## Background
We make add-ons for small ground robots and sell them through dealers, who fit them and look after them. Customers who carry a video camera on an all-terrain robot want to aim it from the driver's controls. They need a servo pan and tilt mount that takes a full-size camera and survives being grabbed.

## Goals
- Carry a 2 kg camera, its centre about 50 mm above its base, and hold it at every tilt angle with the robot level.
- Pan through at least 480° at 75°/s or more.
- Tilt from at least 35° up to at least 5° down, at 100°/s or more.
- Withstand a 100 N push by hand on the middle of the camera seat, down or sideways.
- Give a flat seat of at least 110 × 70 mm, that takes the customer's 1/4-20 tripod screw and a safety strap up to 12 mm wide.
- Let a dealer replace either servo with hand tools and no adjustment of the drive.

## Constraints
- It bolts to a flat deck. The fixed part covers at most 100 × 120 mm.
- Without a camera, the turning parts stay within 110 mm of the pan axis. With the seat level, the height is at most 155 mm.
- Mass: at most 0.8 kg without camera.
- Any metal that the camera touches must be insulated from the deck.
- Supply is 6 V, limited to 5 A, with ordinary servo pulses. Leads end in keyed three-way plugs of 2.54 mm pitch.
- Use is outdoors in dry weather, with some dust.
- Volume is 100 a year. Works cost, servos included, is at most €240.
- Our shop mills, turns, welds and prints plastics. Regular suppliers cast, mould, cut and bend sheet, cut gears, grind, plate and anodise.

## Design

## What a 2 kg camera asks of each axis

With the seat 19 mm above the tilt axis, the camera's centre stands about 70 mm above that axis. Tilt therefore works against gravity.

Pan lifts nothing on a level robot, but has to start the mass. Reaching 1.5 rad/s in 0.1 s, with a 60 mm radius of gyration, takes 2 × 0.06² × 15 = 0.11 N·m.

The hand is the harsher load. 100 N on the seat, 85 mm above the pan bearing's top edge, bends the pan shaft with 8.5 N·m.

## Keeping that load off the servos

| Question | Option that loses | Why | Chosen |
|---|---|---|---|
| What carries the seat | The servo's output | 100 N × 83 mm on a 5.3 mm spline root is 570 MPa | Separate shafts, driven by spur gears |
| Pan drive | Gearmotor, encoder and slip ring | Needs its own controller, which the price won't bear | Winch servo of 4.5 turns |
| Pan servo's place | On top of the base | Stands in the yoke's sweep | Hung under the base, its top in a window |
| Tilt servo's place | Outside the yoke | Sticks out some 36 mm, open to knocks | In the platform's flange |
| Camera screw | Over the tilt axis | 0.79 N·m at 35° up, above the steady 0.75 | 19 mm ahead of it |
| Frame | Die castings | €5,000 of dies is €50 a mount in the first year | Cut and bent sheet |

A base plate on legs thus carries a U-shaped yoke, and an inverted channel tilts inside the yoke.

## Pan: one and a half turns without a slip ring

The winch servo gives 1.29 N·m at stall and a turn in 1.4 s. At 3:1 that makes 540° and 86°/s. At 4:1 it would make 405° and 64°/s, and miss both targets. Less 5 % in the mesh, stall torque is 3.7 N·m. A third of it, 1.2 N·m, is taken as steady.

The gears have 24 and 72 teeth of module 0.8, on 38.4 mm centres. Stall puts 1.29 N·m / 9.6 mm = 134 N on a tooth. Over 8.75 mm of mesh, with a form factor of 0.46, that is 42 MPa. Acetal yields near 65, and steady torque brings only 14, so the large gear can be acetal and run dry on brass.

The yoke turns on a 19 mm tube in a plain acetal bearing 24.45 mm long. The hand bends the tube to 8,500 N·mm / 335 mm³ = 25 MPa. One nylon washer carries the weight. A second washer lies under the bearing, and a set collar below it stops the yoke lifting out.

## Tilt: balanced at 15° up

The wanted range is centred on 15° up. 70 mm × tan 15° = 19 mm, so the camera screw goes 19 mm ahead of the axis and the camera balances at mid travel. At the ends, 25° away, it asks 19.6 N × 72.5 mm × sin 25° = 0.60 N·m, or about 0.63 with the platform's own weight.

The metal-gear servo gives 0.94 N·m and 300°/s. At 2.5:1, 125° of its travel becomes 50°, from 40° up to 10° down, at 120°/s unloaded. Steady torque is 0.75 N·m and stall 2.25.

The pinion rides with the platform and walks round a gear fixed to the yoke. Only 4.9 mm of tooth is in mesh. Stall puts 0.94 N·m / 6.4 mm = 147 N there, and 147 / (4.9 × 0.8 × 0.39) = 96 MPa is too much for acetal. This gear is aluminium.

## The frame between deck and camera

The three sheet pieces hold about 113 cm³, with the yoke at 4 mm and the others at 2.5. In aluminium that is 306 g. In 1.5 mm steel they would be about 450 g, which takes the mount past 0.8 kg.

The hand sets the yoke's thickness. When it pushes the seat sideways, away from the tilt gear, one cheek carries most of the load. In 2.5 mm sheet that would put up to 105 MPa in the yoke's floor beside the weld, where annealed sheet may yield at 65, so it could stay bent. At 4 mm it is 105 × (2.5 / 4)² = 41 MPa, for about 55 g more. The bush in the tilt gear's cheek is 9.5 mm long, so that it reaches through the thicker sheet and centres the gear.

The legs are 50.8 mm high, so the pan servo hangs 4.5 mm clear of the deck and a lead can pass under it. They are nylon, to insulate the frame. Each is two 25.4 mm halves, joined by a stud.

The platform's flanges taper toward the tail. At 40° up, a straight flange would come within 5 mm of the base plate. The tapered one keeps about 22 mm.

## Making a hundred a year

| Piece | Material | Process, and what it asks |
|---|---|---|
| Base plate, yoke, platform | 5052-H32 | Laser cut, the yoke from 4 mm sheet and the others from 2.5 mm; yoke and platform then bent, inside radius 6 mm in the yoke and 2.5 mm in the platform; bearing seats finished in jigs |
| Hollow shaft | 6061-T6 | Turned; a lip seats it square for TIG welding |
| Leg halves | PA6 | Turned alike from both ends |
| Bearing body | Acetal | Turned; bore and spigot in one chucking |
| Thrust washers | PA6 | Turned |
| Pan gear | Acetal | Turned, hobbed on its bore |
| Tilt gear | 6061-T6 | Turned, hobbed, hard anodised; 0.08 mm extra on the centres |
| Pinions | Brass C360 | Turned, broached with 1 mm of chip room, hobbed |
| Tilt shaft | Stainless 303 | Turned, ground |
| Tilt hub | Stainless 303 | Turned, cross drilled |
| Servo posts | 6061-T6 | Turned; the stem passes through the grommet, so the nut tightens against metal, not rubber |

One jig makes the bearing's seat and the servo's holes in the base plate, and another those in the platform, so neither mesh needs setting. Servos, bronze bushes, collars, grommets and screws are bought.

## Two leads, one hollow shaft

The pan lead stays below the base plate's level and loops round behind the legs. The tilt lead drops through the tube, whose narrowest bore is 13 mm. Its plug measures 8.5 × 3 mm end-on and passes. The lead takes pan by twisting 270° each way, so it is laid untwisted at mid pan.

## Putting it together and taking it apart

1. Weld the tube into the yoke, then ream the bush seats in line. Fit pin, pan gear, bushes and tilt gear.
2. Screw bearing body, pan servo and legs to the base.
3. Lower the yoke in and lock the collar with 0.15 mm of end play.
4. Fit the tilt servo to the platform, hold the platform in the yoke, and push the tilt shaft through, with its far collar already locked on. Lock the near collar, then the hub.

To change the tilt servo, draw the shaft and lift the platform out. With the platform out and the mount off its deck, the pan servo comes down out of its window.

## Check against the brief

| Target | Verdict |
|---|---|
| Hold 2 kg, robot level | Met by calculation: 0.63 N·m against 0.75 |
| Pan | Angle met: 540° against 480°. Speed not shown: 86°/s unloaded, and 86 × (1 - 0.25 / 3.7) = 80°/s with an assumed 0.25 N·m of bearing friction; this must be measured under the camera, and may reach 0.47 N·m for 75°/s |
| Tilt | Angles met: 40° up, 10° down, against 35° and 5°. Speed, 100°/s, missed at the ends of travel: 120°/s unloaded, but about 120 × (1 - 0.63 / 2.25) = 86°/s when lifting the camera there. It needs a servo of the same size and torque that turns at 400°/s, for 400 / 2.5 × (1 - 0.63 / 2.25) = 115°/s; this may cost more, and must draw no more than 3 A at stall |
| 100 N push | Yoke met by calculation: up to 41 MPa in its floor beside the weld, where annealed sheet may yield at 65. Base plate and legs not shown: a push toward the servo window bends the two 14.6 mm strips beside it to 4.0 N·m / 30 mm³ = 130 MPa, more at the screw holes, and 5052-H32 yields near 160; a leg takes 25 N × 25.4 mm / 24 mm³ = 26 MPa, or double if one end works loose. Both need a full stress sum before release, and thicker sheet or legs if it fails |
| Seat, screw, strap | Met: 130 × 80 mm flat against 110 × 70, 6.6 mm hole, 16 mm slots for a 12 mm strap |
| Servo change | To be tested |
| Footprint | Met: 89 × 106 mm against 100 × 120, without the leads; M3 threads in the feet bolt it down |
| Swept radius, height | Met: 94 mm against 110, 138 mm against 155 |
| Mass | Met: 0.76 kg against 0.8 |
| Insulation | Met: screws inside each leg stay 5 mm apart |
| Supply and plugs | Met: 1.8 + 2.5 = 4.3 A of the 5 with both stalled, and at most 1.8 + 3 = 4.8 A with the faster tilt servo; ordinary pulses; keyed three-way plugs |
| Dry, dusty use | To be tested: the gears run open and gather grit |
| Cost | Not costed: quotes must be added up against €240; bent sheet, complete servos and jigs instead of adjusters serve it |

Trade-offs, the first two still open with the buyer:

- There is no brake. An unbalanced camera can sink without power, so the head is parked at 15° up before it is switched off. Holding through a power cut would take a brake.
- On a deck tipped 10° the wrong way, the camera asks 0.82 N·m, more than the steady rating. Holding it there takes a tilt servo of about 1.1 N·m at stall.
- The outer gears lie outside the servos' feedback. Backlash is about 0.6° in tilt and 0.2° in pan. The tilt servo's grommets may add about 1° at one end of travel, an estimate still to be tested.
- The nylon legs sway about 2 mm under the 100 N push.

## A tilt that lags

The model that follows still has the 300°/s tilt servo. It holds up release until a faster one is found that fits the platform.

design.py (build123d, millimetres) builds the pieces and their assembly, and ends with product, the parts list, where each made piece names the folder of its shop programs. Its other words: bodies: what moves as one, the first standing still; joins: how the copies of a body hold; joints: a tree, each at 0 in the pose drawn; flexible: thin and springy; couples: gears, screws, belts and cables; cables: drawn only; order: each copy with the way it comes from, and how far; show: about six seconds of the product at work; stands: false if it is held, hung or bolted down; mounted: what a wall, door or bench holds; carries: the load of its use; yearly: how many are made in a year; spec: the ratings, loads, sizes and flows of such a product; drives: what moves each axis; tools: tool points with their payload. Part 1 of 2:

FILE: design.py
"""Geared servo pan and tilt camera head: base on legs, panning yoke, tilting platform."""
from math import acos, atan2, cos, degrees, pi, radians, sin, sqrt, tan

from build123d import *


INCH = 25.4
ON_BASE = (Align.CENTER, Align.CENTER, Align.MIN)
HANGING = (Align.CENTER, Align.CENTER, Align.MAX)

PAN_POSE, TILT_POSE = 16.5, 17
PAN_TRAVEL, TILT_TRAVEL = 540, 50
TILT_MID = 15  # servo end raised at mid travel, where the camera's centre stands over the axis
CAMERA_KG, HAND = 2, 100
CAMERA_HEIGHT = 70  # of its centre above the tilt axis

# Sheet
SHEET, YOKE_SHEET = 2.5, 4  # the thicker yoke takes a hand's sideways push
BEND_R, YOKE_BEND_R = SHEET, 6  # least inside radii of 5052-H32

M3, M3_CORE, M3_CLOSE, M3_CLEAR, M3_WIDE = 3, 2.5, 3.2, 3.4, 3.6
PAN_HEAD = (5.6, 2.4)  # ISO 7045
SOCKET_CSK_D = 6.72  # ISO 10642
LOCK_NUT = dict(d=M3, across_flats=5.5, height=4)  # ISO 10511
BASE_SCREW, GEAR_SCREW, TILT_GEAR_SCREW = 10, 12, 16
SERVO_SCREW_D, SERVO_SCREW_L, SERVO_SCREW_PITCH, SERVO_SCREW_HOLE = 2.5, 20, 0.45, 2.7
CROSS_CSK_D, CROSS_CSK_RIM = 4.7, 0.3  # DIN 965
FLANGE_NUT = dict(d=SERVO_SCREW_D, across_flats=5, height=4, flange=(6.5, 0.7))
EDGE = 0.3  # edge break and lead-in of turned pieces

# Legs and base
LEG_D, LEG_L, LEG_EDGE = INCH / 4, INCH, 0.15
LEG_THREAD, LEG_STUD = 10, 16  # the stud keeps two diameters in each half, however far it runs in
LEG_PITCH = (70, 87)
BASE_CORNER = 9.5
BASE_Z = 2 * LEG_L
BASE_TOP = BASE_Z + SHEET
PAN_Y = -17.5

# Gears
MODULE, PRESSURE_ANGLE = 0.8, 20
PAN_FACE, TILT_FACE = INCH * 3 / 8, INCH / 4  # the pan gear reaches up to the yoke's floor
BACKLASH = 0.06  # taken off each gear's teeth
PAN_TEETH, PAN_PINION_TEETH = 72, 24
TILT_TEETH, TILT_PINION_TEETH = 40, 16
PAN_SHIFT = 0.3  # plus on the acetal gear, minus on its pinion: 42 MPa in the gear's teeth at stall, 14 at rated torque
TILT_SHIFT = 0.3  # plus on the pinion, minus on the gear
PAN_RATIO, TILT_RATIO = PAN_TEETH / PAN_PINION_TEETH, TILT_TEETH / TILT_PINION_TEETH
PAN_CENTRES = MODULE * (PAN_TEETH + PAN_PINION_TEETH) / 2
TILT_MESH_ROOM = 0.08  # on the centres, for the gear's anodising and the scatter of the servo's place
TILT_CENTRES = MODULE * (TILT_TEETH + TILT_PINION_TEETH) / 2 + TILT_MESH_ROOM

# Hitec C1 servo spline, 24 teeth
SPLINE_TEETH, SPLINE_D, SPLINE_ROOT, SPLINE_L = 24, 5.76, 5.3, 3.3
SPLINE_PLAY = 0.04
OUTPUT_D, OUTPUT_SUNK, OUTPUT_PROUD, OUTPUT_THREAD = 7, 5, 0.35, 7
HORN_SCREW_D, HORN_SCREW_L, HORN_SCREW_HEAD = 2.6, 8, (4.9, 2.1)  # Hitec's own: M2.6 in the steel output, self-tapping in the plastic one
HORN_SCREW_PITCH, HORN_SCREW_PILOT, HORN_SCREW_POINT, HORN_SCREW_HOLE = 0.45, 2, 2.1, 2.8
PINION_RECESS_D, PINION_DISH_D, PINION_DISH_ANGLE = 5.5, 8, 120
PINION_HUB_D, SOCKET_MOUTH_D = 9.5, 6.1
CHIP_ROOM, PINION_WEB = 1, 1.25  # past the spline, for the broach's chips; under the screw's head
HORN_SEAT_Z = SPLINE_L + CHIP_ROOM + PINION_WEB
PAN_PINION = dict(teeth=PAN_PINION_TEETH, shift=-PAN_SHIFT, hub=0, face=9)
TILT_PINION = dict(teeth=TILT_PINION_TEETH, shift=TILT_SHIFT, hub=1.4, face=TILT_FACE)

# Servos: case, heights from the lugs' underside, output from the lead end, lug holes, how far the case screws stand out
PAN_SERVO = dict(length=59, width=29, corner=3, down=38, up=9.5, boss=2.5, boss_d=16, output=14.5, holes=(67.5, 15), proud=0)  # HS-785HB
TILT_SERVO = dict(length=40.6, width=19.8, corner=1.5, down=26.6, up=9.7, boss=1.5, boss_d=13, output=9.8, holes=(48, 10), proud=0.7)  # HS-645MG
LUG_T, LUG_PAST, LUG_HOLE, LUG_SLOT = 2.5, 3.2, 4.5, 3
LID_H, COVER_SEAM, COVER_STEP, SEAM = 3, 2.5, 1.5, 0.25
LUG_RIB = (1.2, 3.5)  # thick, high
CASE_SCREW_D, CASE_SCREW_IN = 3.4, 2.6
BOOT, BOOT_Z = (1.5, 6.4, 3.4), 4.5  # strain relief of the lead, above the case's bottom
GROMMET, GROMMET_FREE, GROMMET_BORE = (6.6, 8.4, 5.4), 6, 3.8  # drawn as squeezed to the length of the post's stem
POST_D, POST_L = 7, 4.3  # from the sheet to the grommet
STEM_D, POST_BORE, POST_EDGE = 4, 2.6, 0.2  # the stem is 0.2 tight in the grommet, which keeps the post on the servo
LUG_GAP = POST_L + (GROMMET[2] + LUG_T) / 2  # sheet to the lugs' underside
SERVO_PLAY = 0.4  # room round a case
PAN_OUTPUT_X = PAN_SERVO["length"] / 2 - PAN_SERVO["output"]
PAN_SERVO_Y = PAN_Y + sqrt(PAN_CENTRES**2 - PAN_OUTPUT_X**2)

# Pan bearing
TUBE_D, TUBE_BORE = 19, 16  # runs in the body's bore with 0.1 of play
TUBE_THROAT, TUBE_BORE_DEPTH, TUBE_CONE_L = 13, 20, 3  # a thicker wall bears the collar's set screw
TUBE_MOUTH = 1.5  # both ends of the bore are rounded for the lead
BEAD_D, BEAD_H, BEAD_RIM = 26, 2.2, 2
BODY_D, BODY_L, BODY_BORE = 40, 19, 19.1
NOSE_D, NOSE_L = 30, 2.7
SPIGOT_HOLE, SPIGOT_PLAY, SPIGOT_L = 23, 0.06, 2.75
SPIGOT_D = SPIGOT_HOLE - SPIGOT_PLAY
BODY_PCD, BODY_THREAD, BODY_DRILL = 32.5, 9, 11
THRUST_D, THRUST_BORE, THRUST_T = 30, 19.3, 1.6
PAN_END_PLAY = 0.15  # set by the collar
PAN_COLLAR = dict(bore=INCH * 3 / 4, d=INCH * 5 / 4, width=INCH * 9 / 16, screw=INCH * 5 / 16, screw_l=INCH / 4)  # stock 3/4 inch set collar, 5/16-18 UNC
PAN_SET_PITCH, PAN_SET_POINT = INCH / 18, 4.2
TUBE_GROOVE_D, TUBE_GROOVE_W = 17.4, 6.6  # the set screw's point stands in it, so the yoke can't lift out
PAN_COLLAR_TURN = -111
PAN_BOLTS = 27  # square
PAN_GEAR_BORE, WELD_RELIEF = 19.1, 1  # the bore centres the gear on the tube; its chamfer clears the weld's root
PIN_D, PIN_L, PIN_WALL, PIN_SLOT, PIN_CHAMFER = 3, 10, 0.6, 0.36, 0.6  # spring pin, ISO 8752
PIN_AT = Pos(-22, 0, 0)  # it clocks the pan gear and takes its torque, 170 N at stall
PAN_GEAR_Z = BASE_Z + SPIGOT_L + THRUST_T
FLOOR_Z = PAN_GEAR_Z + PAN_FACE
LOWER_THRUST_Z = BASE_Z - BODY_L - NOSE_L - THRUST_T
PAN_COLLAR_Z = LOWER_THRUST_Z - PAN_END_PLAY - PAN_COLLAR["width"]
TUBE_L = FLOOR_Z + YOKE_SHEET - PAN_COLLAR_Z  # under the bead
TUBE_GROOVE_Z = PAN_COLLAR["width"] / 2  # from the tube's lower end

# Yoke
YOKE_W, YOKE_L, YOKE_H = 118, 64, 65.5
CHEEK_STRAIGHT, CHEEK_TAPER, CHEEK_CORNER = 16, 15, 12
AXIS_H = 54.5
TUBE_HOLE = 19.3
TILT_BOLTS = 15  # square; a socket of 8.2 passes the bush's flange
AXIS_Z = FLOOR_Z + AXIS_H

# Platform, from the tilt axis
PLATFORM_W, PLATFORM_FRONT, PLATFORM_TAIL = 90, 65.5, 81.5
PLATFORM_TOP, FLANGE_DEPTH = 19, 33
TAPER_FROM, FLANGE_TAPER = 6, 17.5
FRONT_CORNER, TAIL_CORNER = 7, 4
NOTCH_W, NOTCH_DEPTH, NOTCH_R = 78, 17, 15
STRAP_SLOT, STRAP_R = (16, 4.5), 1.6
STRAP_ALONG, STRAP_INSET = 58.5, 5.8  # along the tapered edge, and in from it
CAMERA_Y, CAMERA_HOLE, CAMERA_CSK = -19, 6.6, 8  # for a 1/4-20 tripod screw, ISO 1222
SERVO_DROP, SERVO_NOTCH_R = 0.5, 1.5
SERVO_NOTCH_TOP = TILT_SERVO["width"] / 2 - SERVO_DROP  # the gear cover bears on this edge when the servo end is the heavier
TILT_OUTPUT_Y = -sqrt(TILT_CENTRES**2 - SERVO_DROP**2)
TILT_SERVO_Y = TILT_OUTPUT_Y + TILT_SERVO["output"] - TILT_SERVO["length"] / 2
FLANGE_BOTTOM = PLATFORM_TOP - FLANGE_DEPTH

# Tilt pivot
SHAFT_D, SHAFT_PROUD = 6.33, 0.6  # one shaft through both cheeks, turning with the platform
GROOVE_D, GROOVE_W = 4.8, 5  # under the three set screws; the shaft keeps its full section inside the tilt gear
PIVOT_HOLE = INCH * 3 / 8  # seat of a stock 1/4 x 3/8 inch flanged bush
PIVOT_MOUTH = PIVOT_HOLE + 2 * EDGE
BUSH_D, BUSH_BORE, BUSH_L, BUSH_FLANGE_D, BUSH_FLANGE_T = 9.57, 6.38, INCH / 4, INCH / 2, INCH / 16  # 0.045 tight in its seat; once pressed, 0.05 of play on the shaft
TILT_GEAR_BUSH_L = INCH * 3 / 8  # reaches through the cheek into the tilt gear
TILT_WASHER_D, TILT_WASHER_BORE, TILT_WASHER_T = 12, 6.4, 1.6
TILT_COLLAR = dict(bore=INCH / 4, d=INCH / 2, width=INCH * 5 / 16, screw=4, screw_l=4)
TILT_HUB = dict(bore=BUSH_BORE, d=INCH / 2, width=6, screw=M3, screw_l=4)  # locks the platform to the shaft, wherever the bends leave its far flange
HUB_SPIGOT_L = 4.5  # pressed in like a bush
TILT_GEAR_BORE, TILT_GEAR_BOSS_D = 9.65, 13  # the bore centres the gear on the cheek's bush; the boss lines the pinion up
HEAD_SEAT_D, HEAD_SEAT_DEPTH, TILT_END_PLAY = 6, 1.6, 0.1
TILT_GEAR_L = (YOKE_W - PLATFORM_W - TILT_END_PLAY) / 2 - YOKE_SHEET - BUSH_FLANGE_T
TILT_COLLAR_X = (YOKE_W + TILT_END_PLAY) / 2 + BUSH_FLANGE_T + TILT_WASHER_T
HUB_GROOVE_X, COLLAR_GROOVE_X = (PLATFORM_W + TILT_HUB["width"]) / 2, TILT_COLLAR_X + TILT_COLLAR["width"] / 2
SHAFT_L = 2 * (TILT_COLLAR_X + TILT_COLLAR["width"] + SHAFT_PROUD)

# Leads and their three-way plugs, 2.54 pitch
WIRE_D, LAY, LAY_R, WIRE_BEND = 1.4, 13, 0.86, 4.5
PLUG, PLUG_GRIP_L, PLUG_GRIP_OUT, PLUG_PITCH = (14, 7.9, 2.7), 4.5, 0.3, 2.54
PLUG_LATCH, PLUG_PIP_D = (3.5, 0.4), 1  # the recess for the contacts' latches: long, deep
PAN_PLUG_AT = Pos(-93, -23, 0) * Rot(0, 0, -86)
TILT_PLUG_AT = Pos(-96.5, -45.5, 0) * Rot(0, 0, -57)
PAN_LEAD = [(41, 19, 9), (50, 33, 11), (38, 54, 13), (12, 63, 15), (-11, 66, 15), (-23, 69, 14), (-34, 68, 11), (-44, 65, 6), (-57, 58, 2),
            (-72, 47, 2), (-82, 36, 2), (-88, 21, 2), (-90, 3, 2), (-91.5, -10.5, 2)]
TILT_LEAD_DROP = [(-10, 1, -20), (-7, 0, -29), (-4, -2, -39), (-1, -4.5, -50), (0, -3, -60), (0, 0, -72)]  # in the yoke, from the tilt axis
TILT_LEAD = [(0, PAN_Y, 17), (-0.5, PAN_Y + 3, 8), (-2, PAN_Y + 11, 3), (-5.5, 6, 2), (-11, 26, 2), (-21, 42, 2), (-35, 49.5, 2), (-54, 52, 4), (-67, 51, 6),
             (-77, 46, 6), (-87.5, 33.5, 6), (-95, 18, 6), (-100, 6.5, 6), (-105, -5, 4), (-104.5, -15, 2), (-102, -25, 2), (-100.5, -32.5, 2)]


def square(side):
    """The four places of a square screw pattern."""
    return GridLocations(side, side, 2, 2)


def tip_diameter(teeth, shift=0):
    return MODULE * (teeth + 2 + 2 * shift)


def gear_outline(teeth, shift=0):
    """Involute spur teeth, the first one on +X."""
    pressure = radians(PRESSURE_ANGLE)
    pitch = MODULE * teeth / 2
    base, tip = pitch * cos(pressure), tip_diameter(teeth, shift) / 2
    root = tip - 2.25 * MODULE
    thickness = MODULE * (pi / 2 + 2 * shift * tan(pressure)) - BACKLASH

    def flank(r, side):
        roll = acos(min(base / r, 1))
        angle = thickness / (2 * pitch) + tan(pressure) - pressure - tan(roll) + roll
        return r * cos(angle), side * r * sin(angle)

    start = max(base, root - 0.1)
    radii = [start + (tip - start) * (k / 4) ** 1.5 for k in range(5)]
    with BuildSketch() as tooth:
        with BuildLine():
            for side in (-1, 1):
                Spline([flank(r, side) for r in radii])
            ThreePointArc(flank(tip, -1), (tip, 0), flank(tip, 1))
            Polyline(flank(start, -1), flank(root - MODULE, -1), flank(root - MODULE, 1), flank(start, 1))
        make_face()
    with BuildSketch() as outline:
        Circle(root)
        with PolarLocations(0, teeth):
            add(tooth.sketch)
    return outline.sketch


def spline_corners(play=0):
    """Corners of the servo spline's section, a tooth on +X."""
    radii = ((SPLINE_D + play) / 2, (SPLINE_ROOT + play) / 2)
    step = pi / SPLINE_TEETH
    return [(radii[k % 2] * cos(k * step), radii[k % 2] * sin(k * step)) for k in range(2 * SPLINE_TEETH)]


def channel_section(width, height, sheet=SHEET, bend_r=BEND_R):
    """A U of sheet, standing on y = 0."""
    with BuildSketch() as section:
        with Locations((0, height)):
            RectangleRounded(width, 2 * height, bend_r + sheet)
            RectangleRounded(width - 2 * sheet, 2 * (height - sheet), bend_r, mode=Mode.SUBTRACT)
            Rectangle(width, height, align=(Align.CENTER, Align.MIN), mode=Mode.SUBTRACT)
    return section.sketch


def lug_holes(servo):
    """The four lug holes about the middle of a servo's case."""
    return GridLocations(*servo["holes"], 2, 2)


def case_middle(servo):
    return servo["output"] - servo["length"] / 2


def pinion_seat(servo):
    """Height of the shoulder under the spline."""
    return servo["up"] + servo["boss"] + OUTPUT_PROUD


def on_tilt_axis(x, side):
    """At x along the tilt axis on that side (-1 near, 1 far), z pointing outward and x up."""
    return Plane(origin=(side * x, 0, 0), x_dir=(0, 0, 1), z_dir=(side, 0, 0)).location


SIDES = (-1, 1)
LEG_PLACES = GridLocations(*LEG_PITCH, 2, 2).local_locations
BODY_HOLES = PolarLocations(BODY_PCD / 2, 4, start_angle=45, rotate=False).local_locations
STRAP_AT = Pos(TAPER_FROM, FLANGE_BOTTOM) * Rot(0, 0, FLANGE_TAPER) * Pos(STRAP_ALONG, STRAP_INSET)  # on a flange: along, up
PAN_SERVO_HOLES = [Pos(0, PAN_SERVO_Y) * hole for hole in lug_holes(PAN_SERVO)]
TILT_SERVO_HOLES = [(TILT_SERVO_Y + hole.position.X, hole.position.Y - SERVO_DROP) for hole in lug_holes(TILT_SERVO)]


# Made pieces

def make_base_plate():
    with BuildPart() as plate:
        with BuildSketch():
            RectangleRounded(LEG_PITCH[0] + 2 * BASE_CORNER, LEG_PITCH[1] + 2 * BASE_CORNER, BASE_CORNER)
            with Locations(LEG_PLACES):
                Circle(M3_CLEAR / 2, mode=Mode.SUBTRACT)
            with Locations((0, PAN_Y)):
                Circle(SPIGOT_HOLE / 2, mode=Mode.SUBTRACT)
            with Locations((0, PAN_SERVO_Y)):  # servo window
                RectangleRounded(PAN_SERVO["length"] + 2 * SERVO_PLAY, PAN_SERVO["width"] + 2 * SERVO_PLAY, PAN_SERVO["corner"], mode=Mode.SUBTRACT)
        extrude(amount=SHEET)
        with Locations((0, PAN_Y, SHEET)), Locations(BODY_HOLES):
            CounterSinkHole(M3_CLEAR / 2, SOCKET_CSK_D / 2, counter_sink_angle=90)
        with Locations((0, 0, SHEET)), Locations(PAN_SERVO_HOLES):
            CounterSinkHole(SERVO_SCREW_HOLE / 2, CROSS_CSK_D / 2, counter_sink_angle=90)
    return plate.part


def make_leg():
    """Half a leg: a round standoff, tapped from both ends."""
    with BuildPart() as leg:
        Cylinder(LEG_D / 2, LEG_L, align=ON_BASE)
        chamfer(leg.edges().filter_by(GeomType.CIRCLE), LEG_EDGE)
        Hole(M3_CORE / 2)
        with Locations(Plane.XY.offset(LEG_L), -Plane.XY):
            Hole(M3 / 2, LEG_THREAD)
    return leg.part


def make_bearing_body():
    """Plain pan bearing; z = 0 is the face that lies under the base plate."""
    with BuildPart() as body:
        Cylinder(BODY_D / 2, BODY_L, align=HANGING)
        Cylinder(NOSE_D / 2, BODY_L + NOSE_L, align=HANGING)
        Cylinder(SPIGOT_D / 2, SPIGOT_L, align=ON_BASE)
        Hole(BODY_BORE / 2)
        rims = body.edges().filter_by(GeomType.CIRCLE)
        ends = rims.group_by(Axis.Z)
        chamfer(ends[0] + ends[-1] + rims.group_by(SortBy.RADIUS)[-1], EDGE)
        with Locations(BODY_HOLES):
            Hole(M3_CORE / 2, BODY_DRILL)
            Cylinder(M3 / 2, BODY_THREAD, align=HANGING, mode=Mode.SUBTRACT)
    return body.part


def make_ring(outside, bore, length, edge=0):
    with BuildPart() as ring:
        with BuildSketch():
            Circle(outside / 2)
            Circle(bore / 2, mode=Mode.SUBTRACT)
        extrude(amount=length)
        if edge:
            chamfer(ring.edges().filter_by(GeomType.CIRCLE), edge)
    return ring.part


def make_thrust_washer():
    return make_ring(THRUST_D, THRUST_BORE, THRUST_T, EDGE)


def make_yoke():
    """z = 0 is the floor's underside; the tilt axis runs along x."""
    top_half = YOKE_L / 2 - (YOKE_H - CHEEK_STRAIGHT) * tan(radians(CHEEK_TAPER))
    side = [(YOKE_L / 2, 0), (YOKE_L / 2, CHEEK_STRAIGHT), (top_half, YOKE_H)]
    with BuildPart() as yoke:
        with BuildSketch(Plane.XZ):
            add(channel_section(YOKE_W, YOKE_H, YOKE_SHEET, YOKE_BEND_R))
        extrude(amount=YOKE_L / 2, both=True)
        with BuildSketch(Plane.YZ) as cheek:
            Polygon(*side, *[(-y, z) for y, z in reversed(side)], align=None)
            fillet(cheek.vertices().group_by(Axis.Y)[-1], CHEEK_CORNER)
            with Locations((0, AXIS_H)):
                Circle(PIVOT_HOLE / 2, mode=Mode.SUBTRACT)
        extrude(amount=YOKE_W, both=True, mode=Mode.INTERSECT)
        with BuildSketch():
            Circle(TUBE_HOLE / 2)
            with square(PAN_BOLTS):
                Circle(M3_WIDE / 2)
            with Locations(PIN_AT):
                Circle(PIN_D / 2)
        extrude(amount=YOKE_SHEET, mode=Mode.SUBTRACT)
        with Locations(Pos(0, 0, AXIS_H) * on_tilt_axis(YOKE_W / 2, -1)), square(TILT_BOLTS):
            Hole(M3_CLOSE / 2, YOKE_SHEET)
        with Locations([Pos(0, 0, AXIS_H) * on_tilt_axis(YOKE_W / 2, side) for side in SIDES]):
            CounterSinkHole(PIVOT_HOLE / 2, PIVOT_MOUTH / 2, YOKE_SHEET, counter_sink_angle=90)
    return yoke.part


def make_hollow_shaft():
    """z = 0 lies on the yoke's floor, where the lip seats the tube square for welding."""
    with BuildPart() as shaft:
        with BuildSketch(Plane.XZ) as section:
            Polygon((TUBE_THROAT / 2, -TUBE_L), (TUBE_D / 2, -TUBE_L), (TUBE_D / 2, 0), (BEAD_D / 2, 0), (BEAD_D / 2, BEAD_H),
                    (TUBE_BORE / 2, BEAD_H), (TUBE_BORE / 2, -TUBE_BORE_DEPTH), (TUBE_THROAT / 2, -TUBE_BORE_DEPTH - TUBE_CONE_L), align=None)
            fillet(section.vertices().group_by(Axis.Y)[-1].sort_by(Axis.X)[-1], BEAD_RIM)
            fillet(section.vertices().group_by(Axis.Y)[-1].sort_by(Axis.X)[0], TUBE_MOUTH)
            chamfer(section.vertices().group_by(Axis.Y)[0].sort_by(Axis.X)[-1], EDGE)
            fillet(section.vertices().group_by(Axis.Y)[0].sort_by(Axis.X)[0], TUBE_MOUTH)
            with Locations((TUBE_D / 2, TUBE_GROOVE_Z - TUBE_L)):
                Rectangle(TUBE_D - TUBE_GROOVE_D, TUBE_GROOVE_W, mode=Mode.SUBTRACT)
        revolve(axis=Axis.Z)
    return shaft.part


def make_pan_gear():
    """z = 0 runs on the thrust washer; the upper face lies against the yoke's floor."""
    with BuildPart() as gear:
        extrude(gear_outline(PAN_TEETH, PAN_SHIFT), amount=PAN_FACE)
        with Locations((0, 0, PAN_FACE)):
            CounterSinkHole(PAN_GEAR_BORE / 2, PAN_GEAR_BORE / 2 + WELD_RELIEF, counter_sink_angle=90)
        with Locations(-Plane.XY):
            CounterSinkHole(PAN_GEAR_BORE / 2, PAN_GEAR_BORE / 2 + EDGE, counter_sink_angle=90)
        with square(PAN_BOLTS):
            Hole(M3 / 2)
        with Locations(PIN_AT):
            Hole(PIN_D / 2)
    return gear.part


def make_tilt_gear():
    """z = 0 lies against the cheek, and the boss against the platform's bush. Four screws are driven home in it as studs."""
    with BuildPart() as gear:
        extrude(gear_outline(TILT_TEETH, -TILT_SHIFT), amount=TILT_FACE)
        Cylinder(TILT_GEAR_BOSS_D / 2, TILT_GEAR_L, align=ON_BASE)
        chamfer(gear.edges().sort_by(Axis.Z)[-1], EDGE)
        with Locations(Plane.XY.offset(TILT_GEAR_L), -Plane.XY):
            CounterSinkHole(TILT_GEAR_BORE / 2, TILT_GEAR_BORE / 2 + EDGE, counter_sink_angle=90)
        with Locations((0, 0, TILT_FACE)), square(TILT_BOLTS):
            CounterBoreHole(M3 / 2, HEAD_SEAT_D / 2, HEAD_SEAT_DEPTH)
    return gear.part


def make_pinion(teeth, shift, hub, face):
    """z = 0 is the mouth of the spline socket, and seats on the output's shoulder."""
    top = hub + face
    with BuildPart() as pinion:
        with BuildSketch(Plane.XY.offset(hub)):
            add(gear_outline(teeth, shift))
        extrude(amount=face)
        if hub:
            Cylinder(PINION_HUB_D / 2, hub, align=ON_BASE)
        with BuildSketch():
            Polygon(*spline_corners(SPLINE_PLAY), align=None)
        extrude(amount=SPLINE_L, mode=Mode.SUBTRACT)
        with Locations(-Plane.XY):
            CounterBoreHole(HORN_SCREW_HOLE / 2, SPLINE_ROOT / 2, SPLINE_L + CHIP_ROOM)
            CounterSinkHole(HORN_SCREW_HOLE / 2, SOCKET_MOUTH_D / 2, counter_sink_angle=PINION_DISH_ANGLE)
        with Locations((0, 0, top)):
            CounterBoreHole(HORN_SCREW_HOLE / 2, PINION_RECESS_D / 2, top - HORN_SEAT_Z)
            CounterSinkHole(HORN_SCREW_HOLE / 2, PINION_DISH_D / 2, counter_sink_angle=PINION_DISH_ANGLE)
    return pinion.part


def make_pan_pinion():
    return make_pinion(**PAN_PINION)


def make_tilt_pinion():
    return make_pinion(**TILT_PINION)


def make_platform():
    """The tilt axis is x; the servo end lies toward -y."""
    tail_z = FLANGE_BOTTOM + (PLATFORM_TAIL - TAPER_FROM) * tan(radians(FLANGE_TAPER))
    with BuildPart() as platform:
        with BuildSketch(Plane.XZ):
            with Locations(Pos(0, PLATFORM_TOP) * Rot(0, 0, 180)):
                add(channel_section(PLATFORM_W, FLANGE_DEPTH))
        extrude(amount=PLATFORM_TAIL, both=True)
        with BuildSketch(Plane.YZ) as flange:
            Polygon((-PLATFORM_FRONT, FLANGE_BOTTOM), (TAPER_FROM, FLANGE_BOTTOM), (PLATFORM_TAIL, tail_z),
                    (PLATFORM_TAIL, PLATFORM_TOP), (-PLATFORM_FRONT, PLATFORM_TOP), align=None)
            fillet(flange.vertices().group_by(Axis.X)[0].sort_by(Axis.Y)[0], FRONT_CORNER)
            fillet(flange.vertices().group_by(Axis.X)[-1].sort_by(Axis.Y)[0], TAIL_CORNER)
            Circle(PIVOT_HOLE / 2, mode=Mode.SUBTRACT)
            with Locations(STRAP_AT):
                RectangleRounded(*STRAP_SLOT, STRAP_R, mode=Mode.SUBTRACT)
        extrude(amount=PLATFORM_W, both=True, mode=Mode.INTERSECT)
        with BuildSketch(Plane.XY.offset(PLATFORM_TOP)):  # tail notch
            with Locations((0, PLATFORM_TAIL)):
                RectangleRounded(NOTCH_W, 2 * NOTCH_DEPTH, NOTCH_R)
        extrude(amount=-SHEET, mode=Mode.SUBTRACT)
        near_face = Plane.YZ.offset(-PLATFORM_W / 2)
        with BuildSketch(near_face):  # servo notch, open downward
            with Locations((TILT_SERVO_Y, FLANGE_BOTTOM)):
                RectangleRounded(TILT_SERVO["length"] + 2 * SERVO_PLAY, 2 * (SERVO_NOTCH_TOP - FLANGE_BOTTOM), SERVO_NOTCH_R)
        extrude(amount=SHEET, mode=Mode.SUBTRACT)
        mouth = platform.edges().filter_by(Axis.X).group_by(Axis.Z)[0].sort_by_distance((-PLATFORM_W / 2, TILT_SERVO_Y, 0))[:2]
        fillet(mouth, SERVO_NOTCH_R)
        with Locations([Pos(-PLATFORM_W / 2, y, z) * Rot(0, -90, 0) for y, z in TILT_SERVO_HOLES]):
            CounterSinkHole(SERVO_SCREW_HOLE / 2, CROSS_CSK_D / 2, SHEET, counter_sink_angle=90)
        with Locations([on_tilt_axis(PLATFORM_W / 2, side) for side in SIDES]):
            CounterSinkHole(PIVOT_HOLE / 2, PIVOT_MOUTH / 2, SHEET, counter_sink_angle=90)
        with Locations((0, CAMERA_Y, PLATFORM_TOP)):
            CounterSinkHole(CAMERA_HOLE / 2, CAMERA_CSK / 2, SHEET, counter_sink_angle=90)
    return platform.part


def make_tilt_shaft():
    """Along x, about its middle."""
    with BuildPart() as shaft:
        Cylinder(SHAFT_D / 2, SHAFT_L, rotation=(0, 90, 0))
        chamfer(shaft.edges().filter_by(GeomType.CIRCLE), EDGE)
        with BuildSketch():
            with Locations([(x, SHAFT_D / 2) for x in (-COLLAR_GROOVE_X, HUB_GROOVE_X, COLLAR_GROOVE_X)]):
                Rectangle(GROOVE_W, SHAFT_D - GROOVE_D)
        revolve(axis=Axis.X, mode=Mode.SUBTRACT)
    return shaft.part


def make_collar(bore, d, width, screw, screw_l):
    """Set collar on z, its screw along +x."""
    with BuildPart() as collar:
        add(make_ring(d, bore, width, EDGE))
        with Locations(Pos(0, 0, width / 2) * Rot(0, 90, 0)):
            Cylinder(screw / 2, d, align=ON_BASE, mode=Mode.SUBTRACT)
    return collar.part


def make_tilt_hub():
    """z = 0 is the outer face of the head; the set screw lies along +x."""
    head = TILT_HUB["width"]
    with BuildPart() as hub:
        Cylinder(TILT_HUB["d"] / 2, head, align=ON_BASE)
        Cylinder(BUSH_D / 2, head + HUB_SPIGOT_L, align=ON_BASE)
        Hole(TILT_HUB["bore"] / 2)
        rims = hub.edges().filter_by(GeomType.CIRCLE)
        ends = rims.group_by(Axis.Z)
        chamfer(ends[0] + ends[-1] + ends[1].sort_by(SortBy.RADIUS)[-1:], EDGE)
        with Locations(Pos(0, 0, head / 2) * Rot(0, 90, 0)):
            Cylinder(TILT_HUB["screw"] / 2, TILT_HUB["d"], align=ON_BASE, mode=Mode.SUBTRACT)
    return hub.part


def make_servo_post():
    """Spacer and grommet sleeve in one; z = 0 lies on the sheet, and the nut is tightened on the stem's end."""
    with BuildPart() as post:
        Cylinder(POST_D / 2, POST_L, align=ON_BASE)
        Cylinder(STEM_D / 2, POST_L + GROMMET[2], align=ON_BASE)
        rims = post.edges().filter_by(GeomType.CIRCLE)
        chamfer(rims.group_by(SortBy.RADIUS)[-1] + rims.group_by(Axis.Z)[-1], POST_EDGE)
        with Locations(-Plane.XY):
            CounterSinkHole(POST_BORE / 2, POST_BORE / 2 + EDGE, counter_sink_angle=90)
    return post.part


# Bought pieces

def cross_recess(across, depth):
    """The room of a cross driver's tip, below z = 0."""
    with BuildPart() as recess:
        for turn in (0, 90):
            Box(across, across / 4, depth, rotation=(0, 0, turn), align=HANGING)
        Cone(across / 6, across / 2, depth, align=HANGING, mode=Mode.INTERSECT)
    return recess.part


def hex_socket(across_flats, depth):
    """The room of a hexagon key, below z = 0."""
    with BuildPart() as socket:
        with BuildSketch():
            RegularPolygon(across_flats / 2, 6, major_radius=False)
        extrude(amount=-depth)
    return socket.part


def make_servo_case(length, width, corner, down, up, boss, boss_d, output, holes, proud):
    """Closed servo with motor, gears, potentiometer and board inside. z = 0 is the lugs' underside, the output is on z, the lead leaves at +x."""
    middle = output - length / 2
    label_end = output - 0.8 * length
    corner_screws = GridLocations(length - 2 * CASE_SCREW_IN, width - 2 * CASE_SCREW_IN, 2, 2).local_locations
    recess = cross_recess(0.7 * CASE_SCREW_D, 0.8)
    with BuildPart() as case:
        with BuildSketch(Plane.XY.offset(-down)):
            with Locations((middle, 0)):
                RectangleRounded(length, width, corner)
        extrude(amount=down + up)
        fillet(case.edges().group_by(Axis.Z)[0], corner / 2)
        chamfer(case.edges().group_by(Axis.Z)[-1], 2 * SEAM)
        with BuildSketch(Plane.XY.offset(up)):  # the gear cover steps down round the first gear's dome
            with Locations((label_end, 0)):
                Rectangle(length, width, align=(Align.MAX, Align.CENTER))
            with Locations((label_end + width / 12, 0)):
                Circle(width / 3, mode=Mode.SUBTRACT)
        extrude(amount=-COVER_STEP, mode=Mode.SUBTRACT)
        with BuildSketch(Plane.XY.offset(LID_H - down), Plane.XY.offset(-COVER_SEAM)):  # seams of lid and gear cover
            with Locations((middle, 0)):
                Rectangle(length + 1, width + 1)
                RectangleRounded(length - 2 * SEAM, width - 2 * SEAM, corner - SEAM, mode=Mode.SUBTRACT)
        extrude(amount=SEAM, mode=Mode.SUBTRACT)
        with BuildSketch():  # lugs, slotted for the grommets
            with Locations((middle, 0)):
                RectangleRounded(holes[0] + 2 * LUG_PAST, width - 1, 1)
                with GridLocations(*holes, 2, 2):
                    Circle(LUG_HOLE / 2, mode=Mode.SUBTRACT)
                with GridLocations(holes[0] + LUG_PAST, holes[1], 2, 2):
                    Rectangle(LUG_PAST, LUG_SLOT, mode=Mode.SUBTRACT)
        extrude(amount=LUG_T)
        with BuildSketch(Plane.XZ):  # a rib on each lug
            for side in SIDES:
                wall, tip = middle + side * length / 2, middle + side * (holes[0] / 2 + LUG_PAST)
                Polygon(*[(wall, LUG_T), (tip, LUG_T), (wall, LUG_T + LUG_RIB[1])][::side], align=None)
        extrude(amount=LUG_RIB[0] / 2, both=True)
        with Locations((0, 0, up)):
            Cylinder(boss_d / 2, boss, align=ON_BASE)
        with Locations((0, 0, up + boss)):
            Cylinder(OUTPUT_D / 2 + 0.05, OUTPUT_SUNK, align=HANGING, mode=Mode.SUBTRACT)
        with Locations((output, 0, BOOT_Z - down)):
            Box(2 * BOOT[0], *BOOT[1:])
        with Locations(Pos(middle, 0, -down) * Rot(180, 0, 0)), Locations(corner_screws):  # heads of the four case screws
            Cylinder(CASE_SCREW_D / 2 + SEAM, 1, align=HANGING, mode=Mode.SUBTRACT)
            with Locations((0, 0, proud)):
                Cylinder(CASE_SCREW_D / 2, 1 + proud, align=HANGING)
                add(recess, mode=Mode.SUBTRACT)
    return case.part


def make_servo_output(hole):
    """z = 0 is the shoulder under the spline."""
    with BuildPart() as output:
        Cylinder(OUTPUT_D / 2, OUTPUT_SUNK + OUTPUT_PROUD, align=HANGING)
        with BuildSketch():
            Polygon(*spline_corners(), align=None)
        extrude(amount=SPLINE_L)
        with Locations((0, 0, SPLINE_L)):
            Hole(hole / 2, OUTPUT_THREAD)
    return output.part


def make_grommet():
    """z = 0 is the face under the post's shoulder."""
    with BuildPart() as grommet:
        Box(*GROMMET, align=HANGING)
        fillet(grommet.edges().filter_by(Axis.Z), 1.2)
        with BuildSketch(Plane.XY.offset(-GROMMET[2] / 2)):  # groove for the lug
            Rectangle(*GROMMET[:2])
            Circle(LUG_HOLE / 2, mode=Mode.SUBTRACT)
        extrude(amount=LUG_T / 2, both=True, mode=Mode.SUBTRACT)
        Hole(GROMMET_BORE / 2)
    return grommet.part


def make_bush(length=BUSH_L):
    """z = 0 is the underside of the flange."""
    with BuildPart() as bush:
        Cylinder(BUSH_FLANGE_D / 2, BUSH_FLANGE_T, align=ON_BASE)
        Cylinder(BUSH_D / 2, length - BUSH_FLANGE_T, align=HANGING)
        Hole(BUSH_BORE / 2)
        ends = bush.edges().filter_by(GeomType.CIRCLE).group_by(Axis.Z)
        chamfer(ends[0] + ends[-1], EDGE)
    return bush.part


def make_pan_head_screw(d, length, head, point=0):
    """point: the length of a self-tapping screw's tip."""
    head_d, head_h = head
    recess = cross_recess(0.57 * head_d, 0.75 * head_h)
    with BuildPart() as screw:
        Cylinder(d / 2, length - point, align=HANGING)
        if point:
            with Locations((0, 0, -length)):
                Cone(d / 10, d / 2, point, align=ON_BASE)
        else:
            chamfer(screw.edges().sort_by(Axis.Z)[0], 0.35)
        Cylinder(head_d / 2, head_h, align=ON_BASE)
        fillet(screw.edges().sort_by(Axis.Z)[-1], head_d / 4)
        with Locations((0, 0, head_h)):
            add(recess, mode=Mode.SUBTRACT)
    return screw.part


def make_countersunk_screw(d, length, head_d, drive, rim=0):
    with BuildPart() as screw:
        Cylinder(d / 2, length, align=HANGING)
        chamfer(screw.edges().sort_by(Axis.Z)[0], 0.3)
        with Locations((0, 0, -rim)):
            Cone(d / 2, head_d / 2, (head_d - d) / 2, align=HANGING)
        if rim:
            Cylinder(head_d / 2, rim, align=HANGING)
        add(drive, mode=Mode.SUBTRACT)
    return screw.part


def make_set_screw(d, length, point=None):
    """point: the diameter that its tip is coned to."""
    socket = hex_socket(d / 2, 0.39 * length)
    with BuildPart() as screw:
        Cylinder(d / 2, length, align=HANGING)
        chamfer(screw.edges().sort_by(Axis.Z)[0], (d - point) / 2 if point else 0.12 * d)
        add(socket, mode=Mode.SUBTRACT)
    return screw.part


def make_spring_pin():
    """Drawn as pressed in, from z = 0 down; the slot faces -y, along the load."""
    with BuildPart() as pin:
        Cylinder(PIN_D / 2, PIN_L, align=HANGING)
        chamfer(pin.edges().filter_by(GeomType.CIRCLE), PIN_CHAMFER, PIN_WALL / 2)
        Hole(PIN_D / 2 - PIN_WALL)
        with Locations((0, -PIN_D / 2)):
            Box(PIN_SLOT, PIN_D, PIN_L, align=HANGING, mode=Mode.SUBTRACT)
    return pin.part


def make_lock_nut(d, across_flats, height, flange=None):
    """Nylon-insert nut; flange: its diameter and thickness."""
    hexagon = 0.6 * height
    with BuildPart() as nut:
        Cylinder(across_flats / 2 + 0.5, hexagon, align=ON_BASE)
        chamfer(nut.edges().filter_by(GeomType.CIRCLE), 0.5)
        with BuildSketch():
            RegularPolygon(across_flats / 2, 6, major_radius=False)
        extrude(amount=hexagon, mode=Mode.INTERSECT)
        Cylinder(across_flats / 2 - 0.15, height, align=ON_BASE)
        fillet(nut.edges().sort_by(Axis.Z)[-1], 0.7)
        if flange:
            Cylinder(flange[0] / 2, flange[1], align=ON_BASE)
        Hole(d / 2)
    return nut.part


def make_plug():
    """Lies on z = 0, the wires entering at x = 0; two bevelled edges key it."""
    length, width, height = PLUG
    with BuildPart() as plug:
        Box(length, width, height, align=(Align.MIN, Align.CENTER, Align.MIN))
        chamfer(plug.edges().filter_by(Axis.X).group_by(Axis.Z)[-1], 0.7)
        Box(PLUG_GRIP_L, width + 2 * PLUG_GRIP_OUT, height + PLUG_GRIP_OUT, align=(Align.MIN, Align.CENTER, Align.MIN))
        with Locations((PLUG_GRIP_L, 0)):
            Box(PLUG_LATCH[0], width, PLUG_LATCH[1], align=(Align.MIN, Align.CENTER, Align.MIN), mode=Mode.SUBTRACT)
        with Locations((PLUG_GRIP_L / 2, 0, height)):  # moulding pip
            Cylinder(PLUG_PIP_D / 2, PLUG_GRIP_OUT, align=ON_BASE, mode=Mode.SUBTRACT)
        with BuildSketch(Plane.YZ):  # wire entries
            with Locations((0, height / 2)), GridLocations(PLUG_PITCH, 0, 3, 1):
                Rectangle(WIRE_D + 0.3, WIRE_D + 0.3)
        extrude(amount=PLUG_GRIP_L, mode=Mode.SUBTRACT)
        with BuildSketch(Plane.YZ.offset(length)):  # pin sockets
            with Locations((0, height / 2)), GridLocations(PLUG_PITCH, 0, 3, 1):
                Rectangle(1, 1)
        extrude(amount=-6, mode=Mode.SUBTRACT)
    return plug.part


# Places

def mesh_turn(gear_turn, direction, gear_teeth, pinion_teeth):
    """The turn at which a pinion, lying in that direction from its gear, falls into mesh."""
    return direction + 180 + (direction - gear_turn) * gear_teeth / pinion_teeth + 180 / pinion_teeth


FLIP = Rot(180, 0, 0)
PAN_AT = Pos(0, PAN_Y, 0)
YOKE_AT = PAN_AT * Rot(0, 0, PAN_POSE)
PIVOT_AT = YOKE_AT * Pos(0, 0, AXIS_Z)
PLATFORM_AT = PIVOT_AT * Rot(-TILT_POSE, 0, 0)
PAN_SERVO_AT = Pos(PAN_OUTPUT_X, PAN_SERVO_Y, BASE_Z - LUG_GAP)
TILT_SERVO_AT = PLATFORM_AT * Plane(origin=(SHEET + LUG_GAP - PLATFORM_W / 2, TILT_OUTPUT_Y, -SERVO_DROP), x_dir=(0, 1, 0), z_dir=(-1, 0, 0)).location
PAN_PINION_AT = PAN_SERVO_AT * Pos(0, 0, pinion_seat(PAN_SERVO)) * Rot(
    0, 0, mesh_turn(PAN_POSE, degrees(atan2(PAN_SERVO_Y - PAN_Y, PAN_OUTPUT_X)), PAN_TEETH, PAN_PINION_TEETH))
TILT_PINION_AT = TILT_SERVO_AT * Pos(0, 0, pinion_seat(TILT_SERVO)) * Rot(
    0, 0, mesh_turn(-TILT_POSE, degrees(atan2(SERVO_DROP, TILT_OUTPUT_Y)), TILT_TEETH, TILT_PINION_TEETH))
TILT_GEAR_AT = PIVOT_AT * on_tilt_axis(YOKE_W / 2 - YOKE_SHEET, -1) * FLIP
PAN_COLLAR_AT = YOKE_AT * Pos(0, 0, PAN_COLLAR_Z) * Rot(0, 0, PAN_COLLAR_TURN)
TILT_COLLARS_AT = [PIVOT_AT * on_tilt_axis(TILT_COLLAR_X, side) for side in SIDES]
TILT_HUB_AT = PLATFORM_AT * on_tilt_axis(PLATFORM_W / 2 + TILT_HUB["width"], 1) * FLIP
# each servo screw's place on the inner face of its sheet, z pointing into the sheet
PAN_LUGS_AT = [PAN_SERVO_AT * Pos(case_middle(PAN_SERVO), 0, LUG_GAP) * hole for hole in lug_holes(PAN_SERVO)]
TILT_LUGS_AT = [TILT_SERVO_AT * Pos(case_middle(TILT_SERVO), 0, LUG_GAP) * hole for hole in lug_holes(TILT_SERVO)]
LUGS_AT = PAN_LUGS_AT + TILT_LUGS_AT


def point(place, x=0, y=0, z=0):
    return (place * Pos(x, y, z)).position


def way(place, x, y, z):
    return point(place, x, y, z) - place.position


def set_screw_in(collar, tip_r):
    """Place of a collar's set screw, its tip at that radius."""
    return Pos(tip_r + collar["screw_l"], 0, collar["width"] / 2) * Rot(0, 90, 0)


# Leads

def twisted(body, route, leaves, arrives, wire):
    """Points of one of the three wires that are twisted along a route."""
    path = Edge.make_spline([Vector(p) for p in route], [Vector(leaves).normalized(), Vector(arrives).normalized()], scale=False)
    steps = round(4 * path.length / LAY)
    across, points = Vector(1, 1, 1).cross(path % 0), []
    for step in range(steps + 1):
        along = path % (step / steps)
        across = (across - along * across.dot(along)).normalized()
        out = across.rotate(Axis((0, 0, 0), along), 90 * step + 120 * wire)
        heading = along + along.cross(out) * (2 * pi * LAY_R / LAY)
        points.append([body, path @ (step / steps) + out * LAY_R, heading.normalized()])
    return points


def at_servo(body, place, servo, wire):
    return [body, point(place, servo["output"] + BOOT[0], (1 - wire) * WIRE_D, BOOT_Z - servo["down"]), way(place, 1, 0, 0)]


def at_plug(place, wire):
    return ["base", point(place, 0, (1 - wire) * PLUG_PITCH, PLUG[2] / 2), way(place, 1, 0, 0)]


def pan_wire(wire):
    """From the far end of the pan servo, round behind the legs to its plug."""
    return [at_servo("base", PAN_SERVO_AT, PAN_SERVO, wire), *twisted("base", PAN_LEAD, (1, 0.4, 0), (-0.1, -1, 0), wire), at_plug(PAN_PLUG_AT, wire)]


def tilt_wire(wire):
    """From the tilt servo past the tilt shaft, down the hollow shaft, where it twists, and out under the pan servo to its plug."""
    drop = [point(PIVOT_AT, *place) for place in TILT_LEAD_DROP]
    bend = point(TILT_SERVO_AT, TILT_SERVO["output"] + BOOT[0] + WIRE_BEND + wire * WIRE_D, WIRE_D + WIRE_BEND, BOOT_Z - TILT_SERVO["down"])
    return [at_servo("platform", TILT_SERVO_AT, TILT_SERVO, wire), ["platform", bend, way(TILT_SERVO_AT, 0, 1, 0)],
            *twisted("yoke", drop, way(PIVOT_AT, 0.3, 0, -1), (0, 0, -1), wire),
            *twisted("base", TILT_LEAD, (0, 0, -1), (0.1, -1, 0), wire), at_plug(TILT_PLUG_AT, wire)]

if __name__ == "__main__":
    leg, stud = make_leg(), make_set_screw(M3, LEG_STUD)
    leg_screw, gear_screw = make_pan_head_screw(M3, BASE_SCREW, PAN_HEAD), make_pan_head_screw(M3, GEAR_SCREW, PAN_HEAD)
    tilt_gear_screw = make_pan_head_screw(M3, TILT_GEAR_SCREW, PAN_HEAD)
    body_screw = make_countersunk_screw(M3, BASE_SCREW, SOCKET_CSK_D, hex_socket(2, 1.3))
    servo_screw = make_countersunk_screw(SERVO_SCREW_D, SERVO_SCREW_L, CROSS_CSK_D, cross_recess(2.9, 1.4), CROSS_CSK_RIM)
    pan_horn_screw = make_pan_head_screw(HORN_SCREW_D, HORN_SCREW_L, HORN_SCREW_HEAD, HORN_SCREW_POINT)
    tilt_horn_screw = make_pan_head_screw(HORN_SCREW_D, HORN_SCREW_L, HORN_SCREW_HEAD)
    lock_nut, flange_nut = make_lock_nut(**LOCK_NUT), make_lock_nut(**FLANGE_NUT)
    post, grommet, plug, thrust_washer = make_servo_post(), make_grommet(), make_plug(), make_thrust_washer()
    bush, tilt_collar = make_bush(), make_collar(**TILT_COLLAR)
    tilt_washer = make_ring(TILT_WASHER_D, TILT_WASHER_BORE, TILT_WASHER_T)
    pan_set_screw = make_set_screw(PAN_COLLAR["screw"], PAN_COLLAR["screw_l"], PAN_SET_POINT)
    tilt_set_screw = make_set_screw(TILT_COLLAR["screw"], TILT_COLLAR["screw_l"])
    hub_screw = make_set_screw(TILT_HUB["screw"], TILT_HUB["screw_l"])

    assembly = Compound(children=[
        Pos(0, 0, BASE_Z) * make_base_plate(),  # Base plate-1
        *[place * Pos(0, 0, z) * leg for z in (LEG_L, 0) for place in LEG_PLACES],  # Leg
        *[place * Pos(0, 0, LEG_L - LEG_STUD / 2) * FLIP * stud for place in LEG_PLACES],  # Leg stud
        *[place * Pos(0, 0, BASE_TOP) * leg_screw for place in LEG_PLACES],  # Leg screw
        PAN_AT * Pos(0, 0, BASE_Z) * make_bearing_body(),  # Bearing body-1
        *[PAN_AT * hole * Pos(0, 0, BASE_TOP) * body_screw for hole in BODY_HOLES],  # Bearing screw
        *[PAN_AT * Pos(0, 0, z) * thrust_washer for z in (BASE_Z + SPIGOT_L, LOWER_THRUST_Z)],  # Thrust washer
        PAN_SERVO_AT * make_servo_case(**PAN_SERVO),  # Pan servo case-1
        PAN_PINION_AT * make_servo_output(HORN_SCREW_PILOT),  # Pan servo output-1
        PAN_PINION_AT * make_pan_pinion(),  # Pan pinion-1
        PAN_PINION_AT * Pos(0, 0, HORN_SEAT_Z) * pan_horn_screw,  # Pan pinion screw-1
        YOKE_AT * Pos(0, 0, FLOOR_Z) * make_yoke(),  # Yoke-1
        YOKE_AT * Pos(0, 0, FLOOR_Z + YOKE_SHEET) * make_hollow_shaft(),  # Hollow shaft-1
        YOKE_AT * Pos(0, 0, PAN_GEAR_Z) * make_pan_gear(),  # Pan gear-1
        YOKE_AT * PIN_AT * Pos(0, 0, FLOOR_Z + YOKE_SHEET) * make_spring_pin(),  # Gear pin-1
        *[YOKE_AT * hole * Pos(0, 0, FLOOR_Z + YOKE_SHEET) * gear_screw for hole in square(PAN_BOLTS)],  # Gear screw
        PAN_COLLAR_AT * make_collar(**PAN_COLLAR),  # Pan collar-1
        PAN_COLLAR_AT * set_screw_in(PAN_COLLAR, TUBE_GROOVE_D / 2) * pan_set_screw,  # Pan set screw-1
        TILT_GEAR_AT * make_tilt_gear(),  # Tilt gear-1
        *[TILT_GEAR_AT * hole * Pos(0, 0, TILT_FACE - HEAD_SEAT_DEPTH) * tilt_gear_screw for hole in square(TILT_BOLTS)],  # Tilt gear screw
        *[TILT_GEAR_AT * hole * Pos(0, 0, -YOKE_SHEET) * FLIP * lock_nut for hole in square(TILT_BOLTS)],  # Lock nut
        PIVOT_AT * on_tilt_axis(YOKE_W / 2, -1) * make_bush(TILT_GEAR_BUSH_L),  # Tilt gear bush-1
        PIVOT_AT * on_tilt_axis(YOKE_W / 2, 1) * bush,  # Bush-1
        PLATFORM_AT * on_tilt_axis(PLATFORM_W / 2, -1) * bush,  # Bush-2
        TILT_HUB_AT * make_tilt_hub(),  # Tilt hub-1
        TILT_HUB_AT * set_screw_in(TILT_HUB, GROOVE_D / 2) * hub_screw,  # Hub screw-1
        PIVOT_AT * make_tilt_shaft(),  # Tilt shaft-1
        *[place * Pos(0, 0, -TILT_WASHER_T) * tilt_washer for place in TILT_COLLARS_AT],  # Tilt washer
        *[place * tilt_collar for place in TILT_COLLARS_AT],  # Tilt collar
        *[place * set_screw_in(TILT_COLLAR, GROOVE_D / 2) * tilt_set_screw for place in TILT_COLLARS_AT],  # Tilt set screw
        PLATFORM_AT * make_platform(),  # Platform-1
        TILT_SERVO_AT * make_servo_case(**TILT_SERVO),  # Tilt servo case-1
        TILT_PINION_AT * make_servo_output(HORN_SCREW_D),  # Tilt servo output-1
        TILT_PINION_AT * make_tilt_pinion(),  # Tilt pinion-1
        TILT_PINION_AT * Pos(0, 0, HORN_SEAT_Z) * tilt_horn_screw,  # Tilt pinion screw-1
        *[place * Pos(0, 0, SHEET + CROSS_CSK_RIM) * servo_screw for place in LUGS_AT],  # Servo screw
        *[place * FLIP * post for place in LUGS_AT],  # Servo post
        *[place * Pos(0, 0, -POST_L) * grommet for place in LUGS_AT],  # Grommet
        *[place * Pos(0, 0, -POST_L - GROMMET[2]) * FLIP * Rot(0, 0, 30) * flange_nut for place in LUGS_AT],  # Flange nut
        *[place * plug for place in (PAN_PLUG_AT, TILT_PLUG_AT)],  # Plug
    ])


def copies(name, first, last):
    return [f"{name}-{k}" for k in range(first, last + 1)]


def made(name, material, finish):
    return {name: {"folder": name.lower().replace(" ", "_"), "material": material, "finish": finish}}


def thread(d, pitch, start, end, male=False):
    return {"male": male, "d": d, "pitch": pitch, "from": start, "to": end}


def collar_thread(collar, pitch):
    return [thread(collar["screw"], pitch, [collar["d"] / 2, 0, collar["width"] / 2], [collar["bore"] / 2, 0, collar["width"] / 2])]


def put(names, side, travel):
    return {"put": [names] if isinstance(names, str) else names, "from": side, "travel": travel}


def servo_fittings(first):
    return [name for piece in ("Servo screw", "Servo post", "Grommet", "Flange nut") for name in copies(piece, first, first + 3)]


def servo_steps(axis, place, first):
    """A servo with its grommets, posts and pinion, built aside."""
    top = way(place, 0, 0, 1)
    return [
        {"put": [f"{axis} servo case-1", f"{axis} servo output-1"]},
        put(copies("Grommet", first, first + 1), way(place, -1, 0, 0), 10),
        put(copies("Grommet", first + 2, first + 3), way(place, 1, 0, 0), 10),
        put(copies("Servo post", first, first + 3), top, 20),
        put(f"{axis} pinion-1", top, 10),
        put(f"{axis} pinion screw-1", top, 15),
    ]


UP, DOWN = [0, 0, 1], [0, 0, -1]
NEAR, FAR = way(YOKE_AT, -1, 0, 0), way(YOKE_AT, 1, 0, 0)
PAN_SERVO_NAME = "sail winch servo Hitec HS-785HB, 4.5 turns, 6 V, 1.29 N m, 1.8 A"
TILT_SERVO_NAME = "hobby servo Hitec HS-645MG, metal gears, 6 V, 0.94 N m, 2.5 A"
TILT_RANGE = [TILT_POSE - TILT_MID - TILT_TRAVEL / 2, TILT_POSE - TILT_MID + TILT_TRAVEL / 2]  # servo end 40 up to 10 down
WIRES = ("black plastic", "red plastic", "yellow plastic")
# peak: stall torque at 6 V times the ratio, less 5% for the mesh; rated: a third of that
DRIVES = [
    {"joint": "pan", "by": ["Pan servo case-1", "Pan servo output-1"], "rated": 1.2, "peak": 3.7, "speed": 86, "brake": False},
    {"joint": "tilt", "by": ["Tilt servo case-1", "Tilt servo output-1"], "rated": 0.75, "peak": 2.25, "speed": 120, "brake": False},
]

product = {
    "name": "Geared servo pan and tilt mount",
    "yearly": 100,
    "pieces": {
        **made("Base plate", "aluminium 5052-H32", "aluminium"),
        **made("Yoke", "aluminium 5052-H32", "aluminium"),
        **made("Platform", "aluminium 5052-H32", "aluminium"),
        **made("Hollow shaft", "aluminium 6061-T6", "aluminium"),
        **made("Leg", "PA6", "white plastic"),
        **made("Bearing body", "acetal (POM)", "#3c3f4a plastic"),
        **made("Thrust washer", "PA6", "black plastic"),
        **made("Pan gear", "acetal (POM)", "black plastic"),
        **made("Tilt gear", "aluminium 6061-T6", "#1b1c20 anodised"),
        **made("Pan pinion", "brass C360", "brass"),
        **made("Tilt pinion", "brass C360", "brass"),
        **made("Tilt shaft", "stainless steel 303", "stainless steel"),
        **made("Tilt hub", "stainless steel 303", "stainless steel"),
        **made("Servo post", "aluminium 6061-T6", "aluminium"),
        "Pan servo case": {"bought": PAN_SERVO_NAME, "material": "pa6, glass-filled", "finish": "black plastic", "grams": 109},
        "Pan servo output": {"bought": PAN_SERVO_NAME, "material": "pa6, glass-filled", "finish": "black plastic", "grams": 1},
        "Tilt servo case": {"bought": TILT_SERVO_NAME, "material": "pa6, glass-filled", "finish": "black plastic", "grams": 53.5},
        "Tilt servo output": {"bought": TILT_SERVO_NAME, "material": "steel", "finish": "steel", "grams": 1.5,
                              "threads": [thread(HORN_SCREW_D, HORN_SCREW_PITCH, [0, 0, SPLINE_L], [0, 0, SPLINE_L - OUTPUT_THREAD])]},
        "Plug": {"bought": "servo plug, 3 contacts, 2.54 pitch, keyed, 3 A", "material": "pa6", "finish": "#2a2c33 plastic", "grams": 0.6},
        "Grommet": {"bought": f"servo lug grommet, square, {GROMMET_FREE} thick", "material": "rubber", "finish": "black rubber", "grams": 0.2},
        "Bush": {"bought": "flanged sintered bush 1/4 x 3/8 x 1/4 inch, SAE 841", "material": "sintered bronze, oil-soaked", "finish": "bronze", "grams": 2.2},
        "Tilt gear bush": {"bought": "flanged sintered bush 1/4 x 3/8 x 3/8 inch, SAE 841", "material": "sintered bronze, oil-soaked", "finish": "bronze", "grams": 3},
        "Pan collar": {"bought": "set collar 3/4 inch bore, zinc plated", "material": "steel", "finish": "zinc steel", "grams": 54, "threads": collar_thread(PAN_COLLAR, PAN_SET_PITCH)},
        "Tilt collar": {"bought": "set collar 1/4 inch bore, zinc plated", "material": "steel", "finish": "zinc steel", "grams": 5.6, "threads": collar_thread(TILT_COLLAR, 0.7)},
        "Tilt washer": {"bought": "NYLON M6", "finish": "black plastic"},
        "Pan set screw": {"bought": "set screw 5/16-18 UNC x 1/4 inch, cup point", "material": "steel", "finish": "blackened steel", "grams": 1.6,
                          "threads": [thread(PAN_COLLAR["screw"], PAN_SET_PITCH, [0, 0, 0], [0, 0, -PAN_COLLAR["screw_l"]], male=True)]},
        "Tilt set screw": {"bought": "ISO4026 M4x4", "finish": "blackened steel"},
        "Hub screw": {"bought": "ISO4026 M3x4", "finish": "blackened steel"},
        "Gear pin": {"bought": "slotted spring pin ISO 8752 3 x 10, heavy duty, 6.32 kN", "material": "spring steel", "finish": "oiled spring steel",
                     "grams": 0.326, "flexible": True},
        "Leg stud": {"bought": f"ISO4026 M3x{LEG_STUD}"},
        "Leg screw": {"bought": f"ISO7045 M3x{BASE_SCREW}", "finish": "stainless steel"},
        "Bearing screw": {"bought": f"ISO10642 M3x{BASE_SCREW}", "finish": "zinc steel"},
        "Gear screw": {"bought": f"ISO7045 M3x{GEAR_SCREW}", "finish": "zinc steel"},
        "Tilt gear screw": {"bought": f"ISO7045 M3x{TILT_GEAR_SCREW}", "finish": "zinc steel"},
        "Pan pinion screw": {"bought": f"TAPPING {HORN_SCREW_D}x{HORN_SCREW_L}", "finish": "blackened steel"},
        "Tilt pinion screw": {"bought": f"Hitec horn screw M{HORN_SCREW_D} x {HORN_SCREW_L}, cross recess", "material": "steel", "finish": "blackened steel", "grams": 0.55,
                              "threads": [thread(HORN_SCREW_D, HORN_SCREW_PITCH, [0, 0, 0], [0, 0, -HORN_SCREW_L], male=True)]},
        "Servo screw": {"bought": f"countersunk screw M{SERVO_SCREW_D} x {SERVO_SCREW_L}, cross recess, DIN 965", "material": "steel", "finish": "zinc steel", "grams": 0.75,
                        "threads": [thread(SERVO_SCREW_D, SERVO_SCREW_PITCH, [0, 0, (SERVO_SCREW_D - CROSS_CSK_D) / 2 - CROSS_CSK_RIM], [0, 0, -SERVO_SCREW_L], male=True)]},
        "Flange nut": {"bought": f"flanged nylon-insert nut M{SERVO_SCREW_D}", "material": "steel", "finish": "zinc steel", "grams": 0.45,
                       "threads": [thread(SERVO_SCREW_D, SERVO_SCREW_PITCH, [0, 0, 0], [0, 0, FLANGE_NUT["height"]])]},
        "Lock nut": {"bought": "ISO10511 M3", "finish": "zinc steel"},
    },
    "bodies": {
        "base": ["Base plate-1"],
        # the nylon washers of both axes may turn with either side of their joint
        "yoke": ["Yoke-1", "Hollow shaft-1", "Pan gear-1", "Gear pin-1", "Pan collar-1", "Pan set screw-1", "Tilt gear-1",
                 *copies("Gear screw", 1, 4), *copies("Tilt gear screw", 1, 4), *copies("Lock nut", 1, 4), "Tilt gear bush-1", "Bush-1"],
        "platform": ["Platform-1", "Tilt servo case-1", *servo_fittings(5), "Bush-2", "Tilt hub-1", "Hub screw-1", "Tilt shaft-1",
                     *copies("Tilt washer", 1, 2), *copies("Tilt collar", 1, 2), *copies("Tilt set screw", 1, 2)],
        "pan pinion": ["Pan servo output-1", "Pan pinion-1", "Pan pinion screw-1"],
        "tilt pinion": ["Tilt servo output-1", "Tilt pinion-1", "Tilt pinion screw-1"],
    },
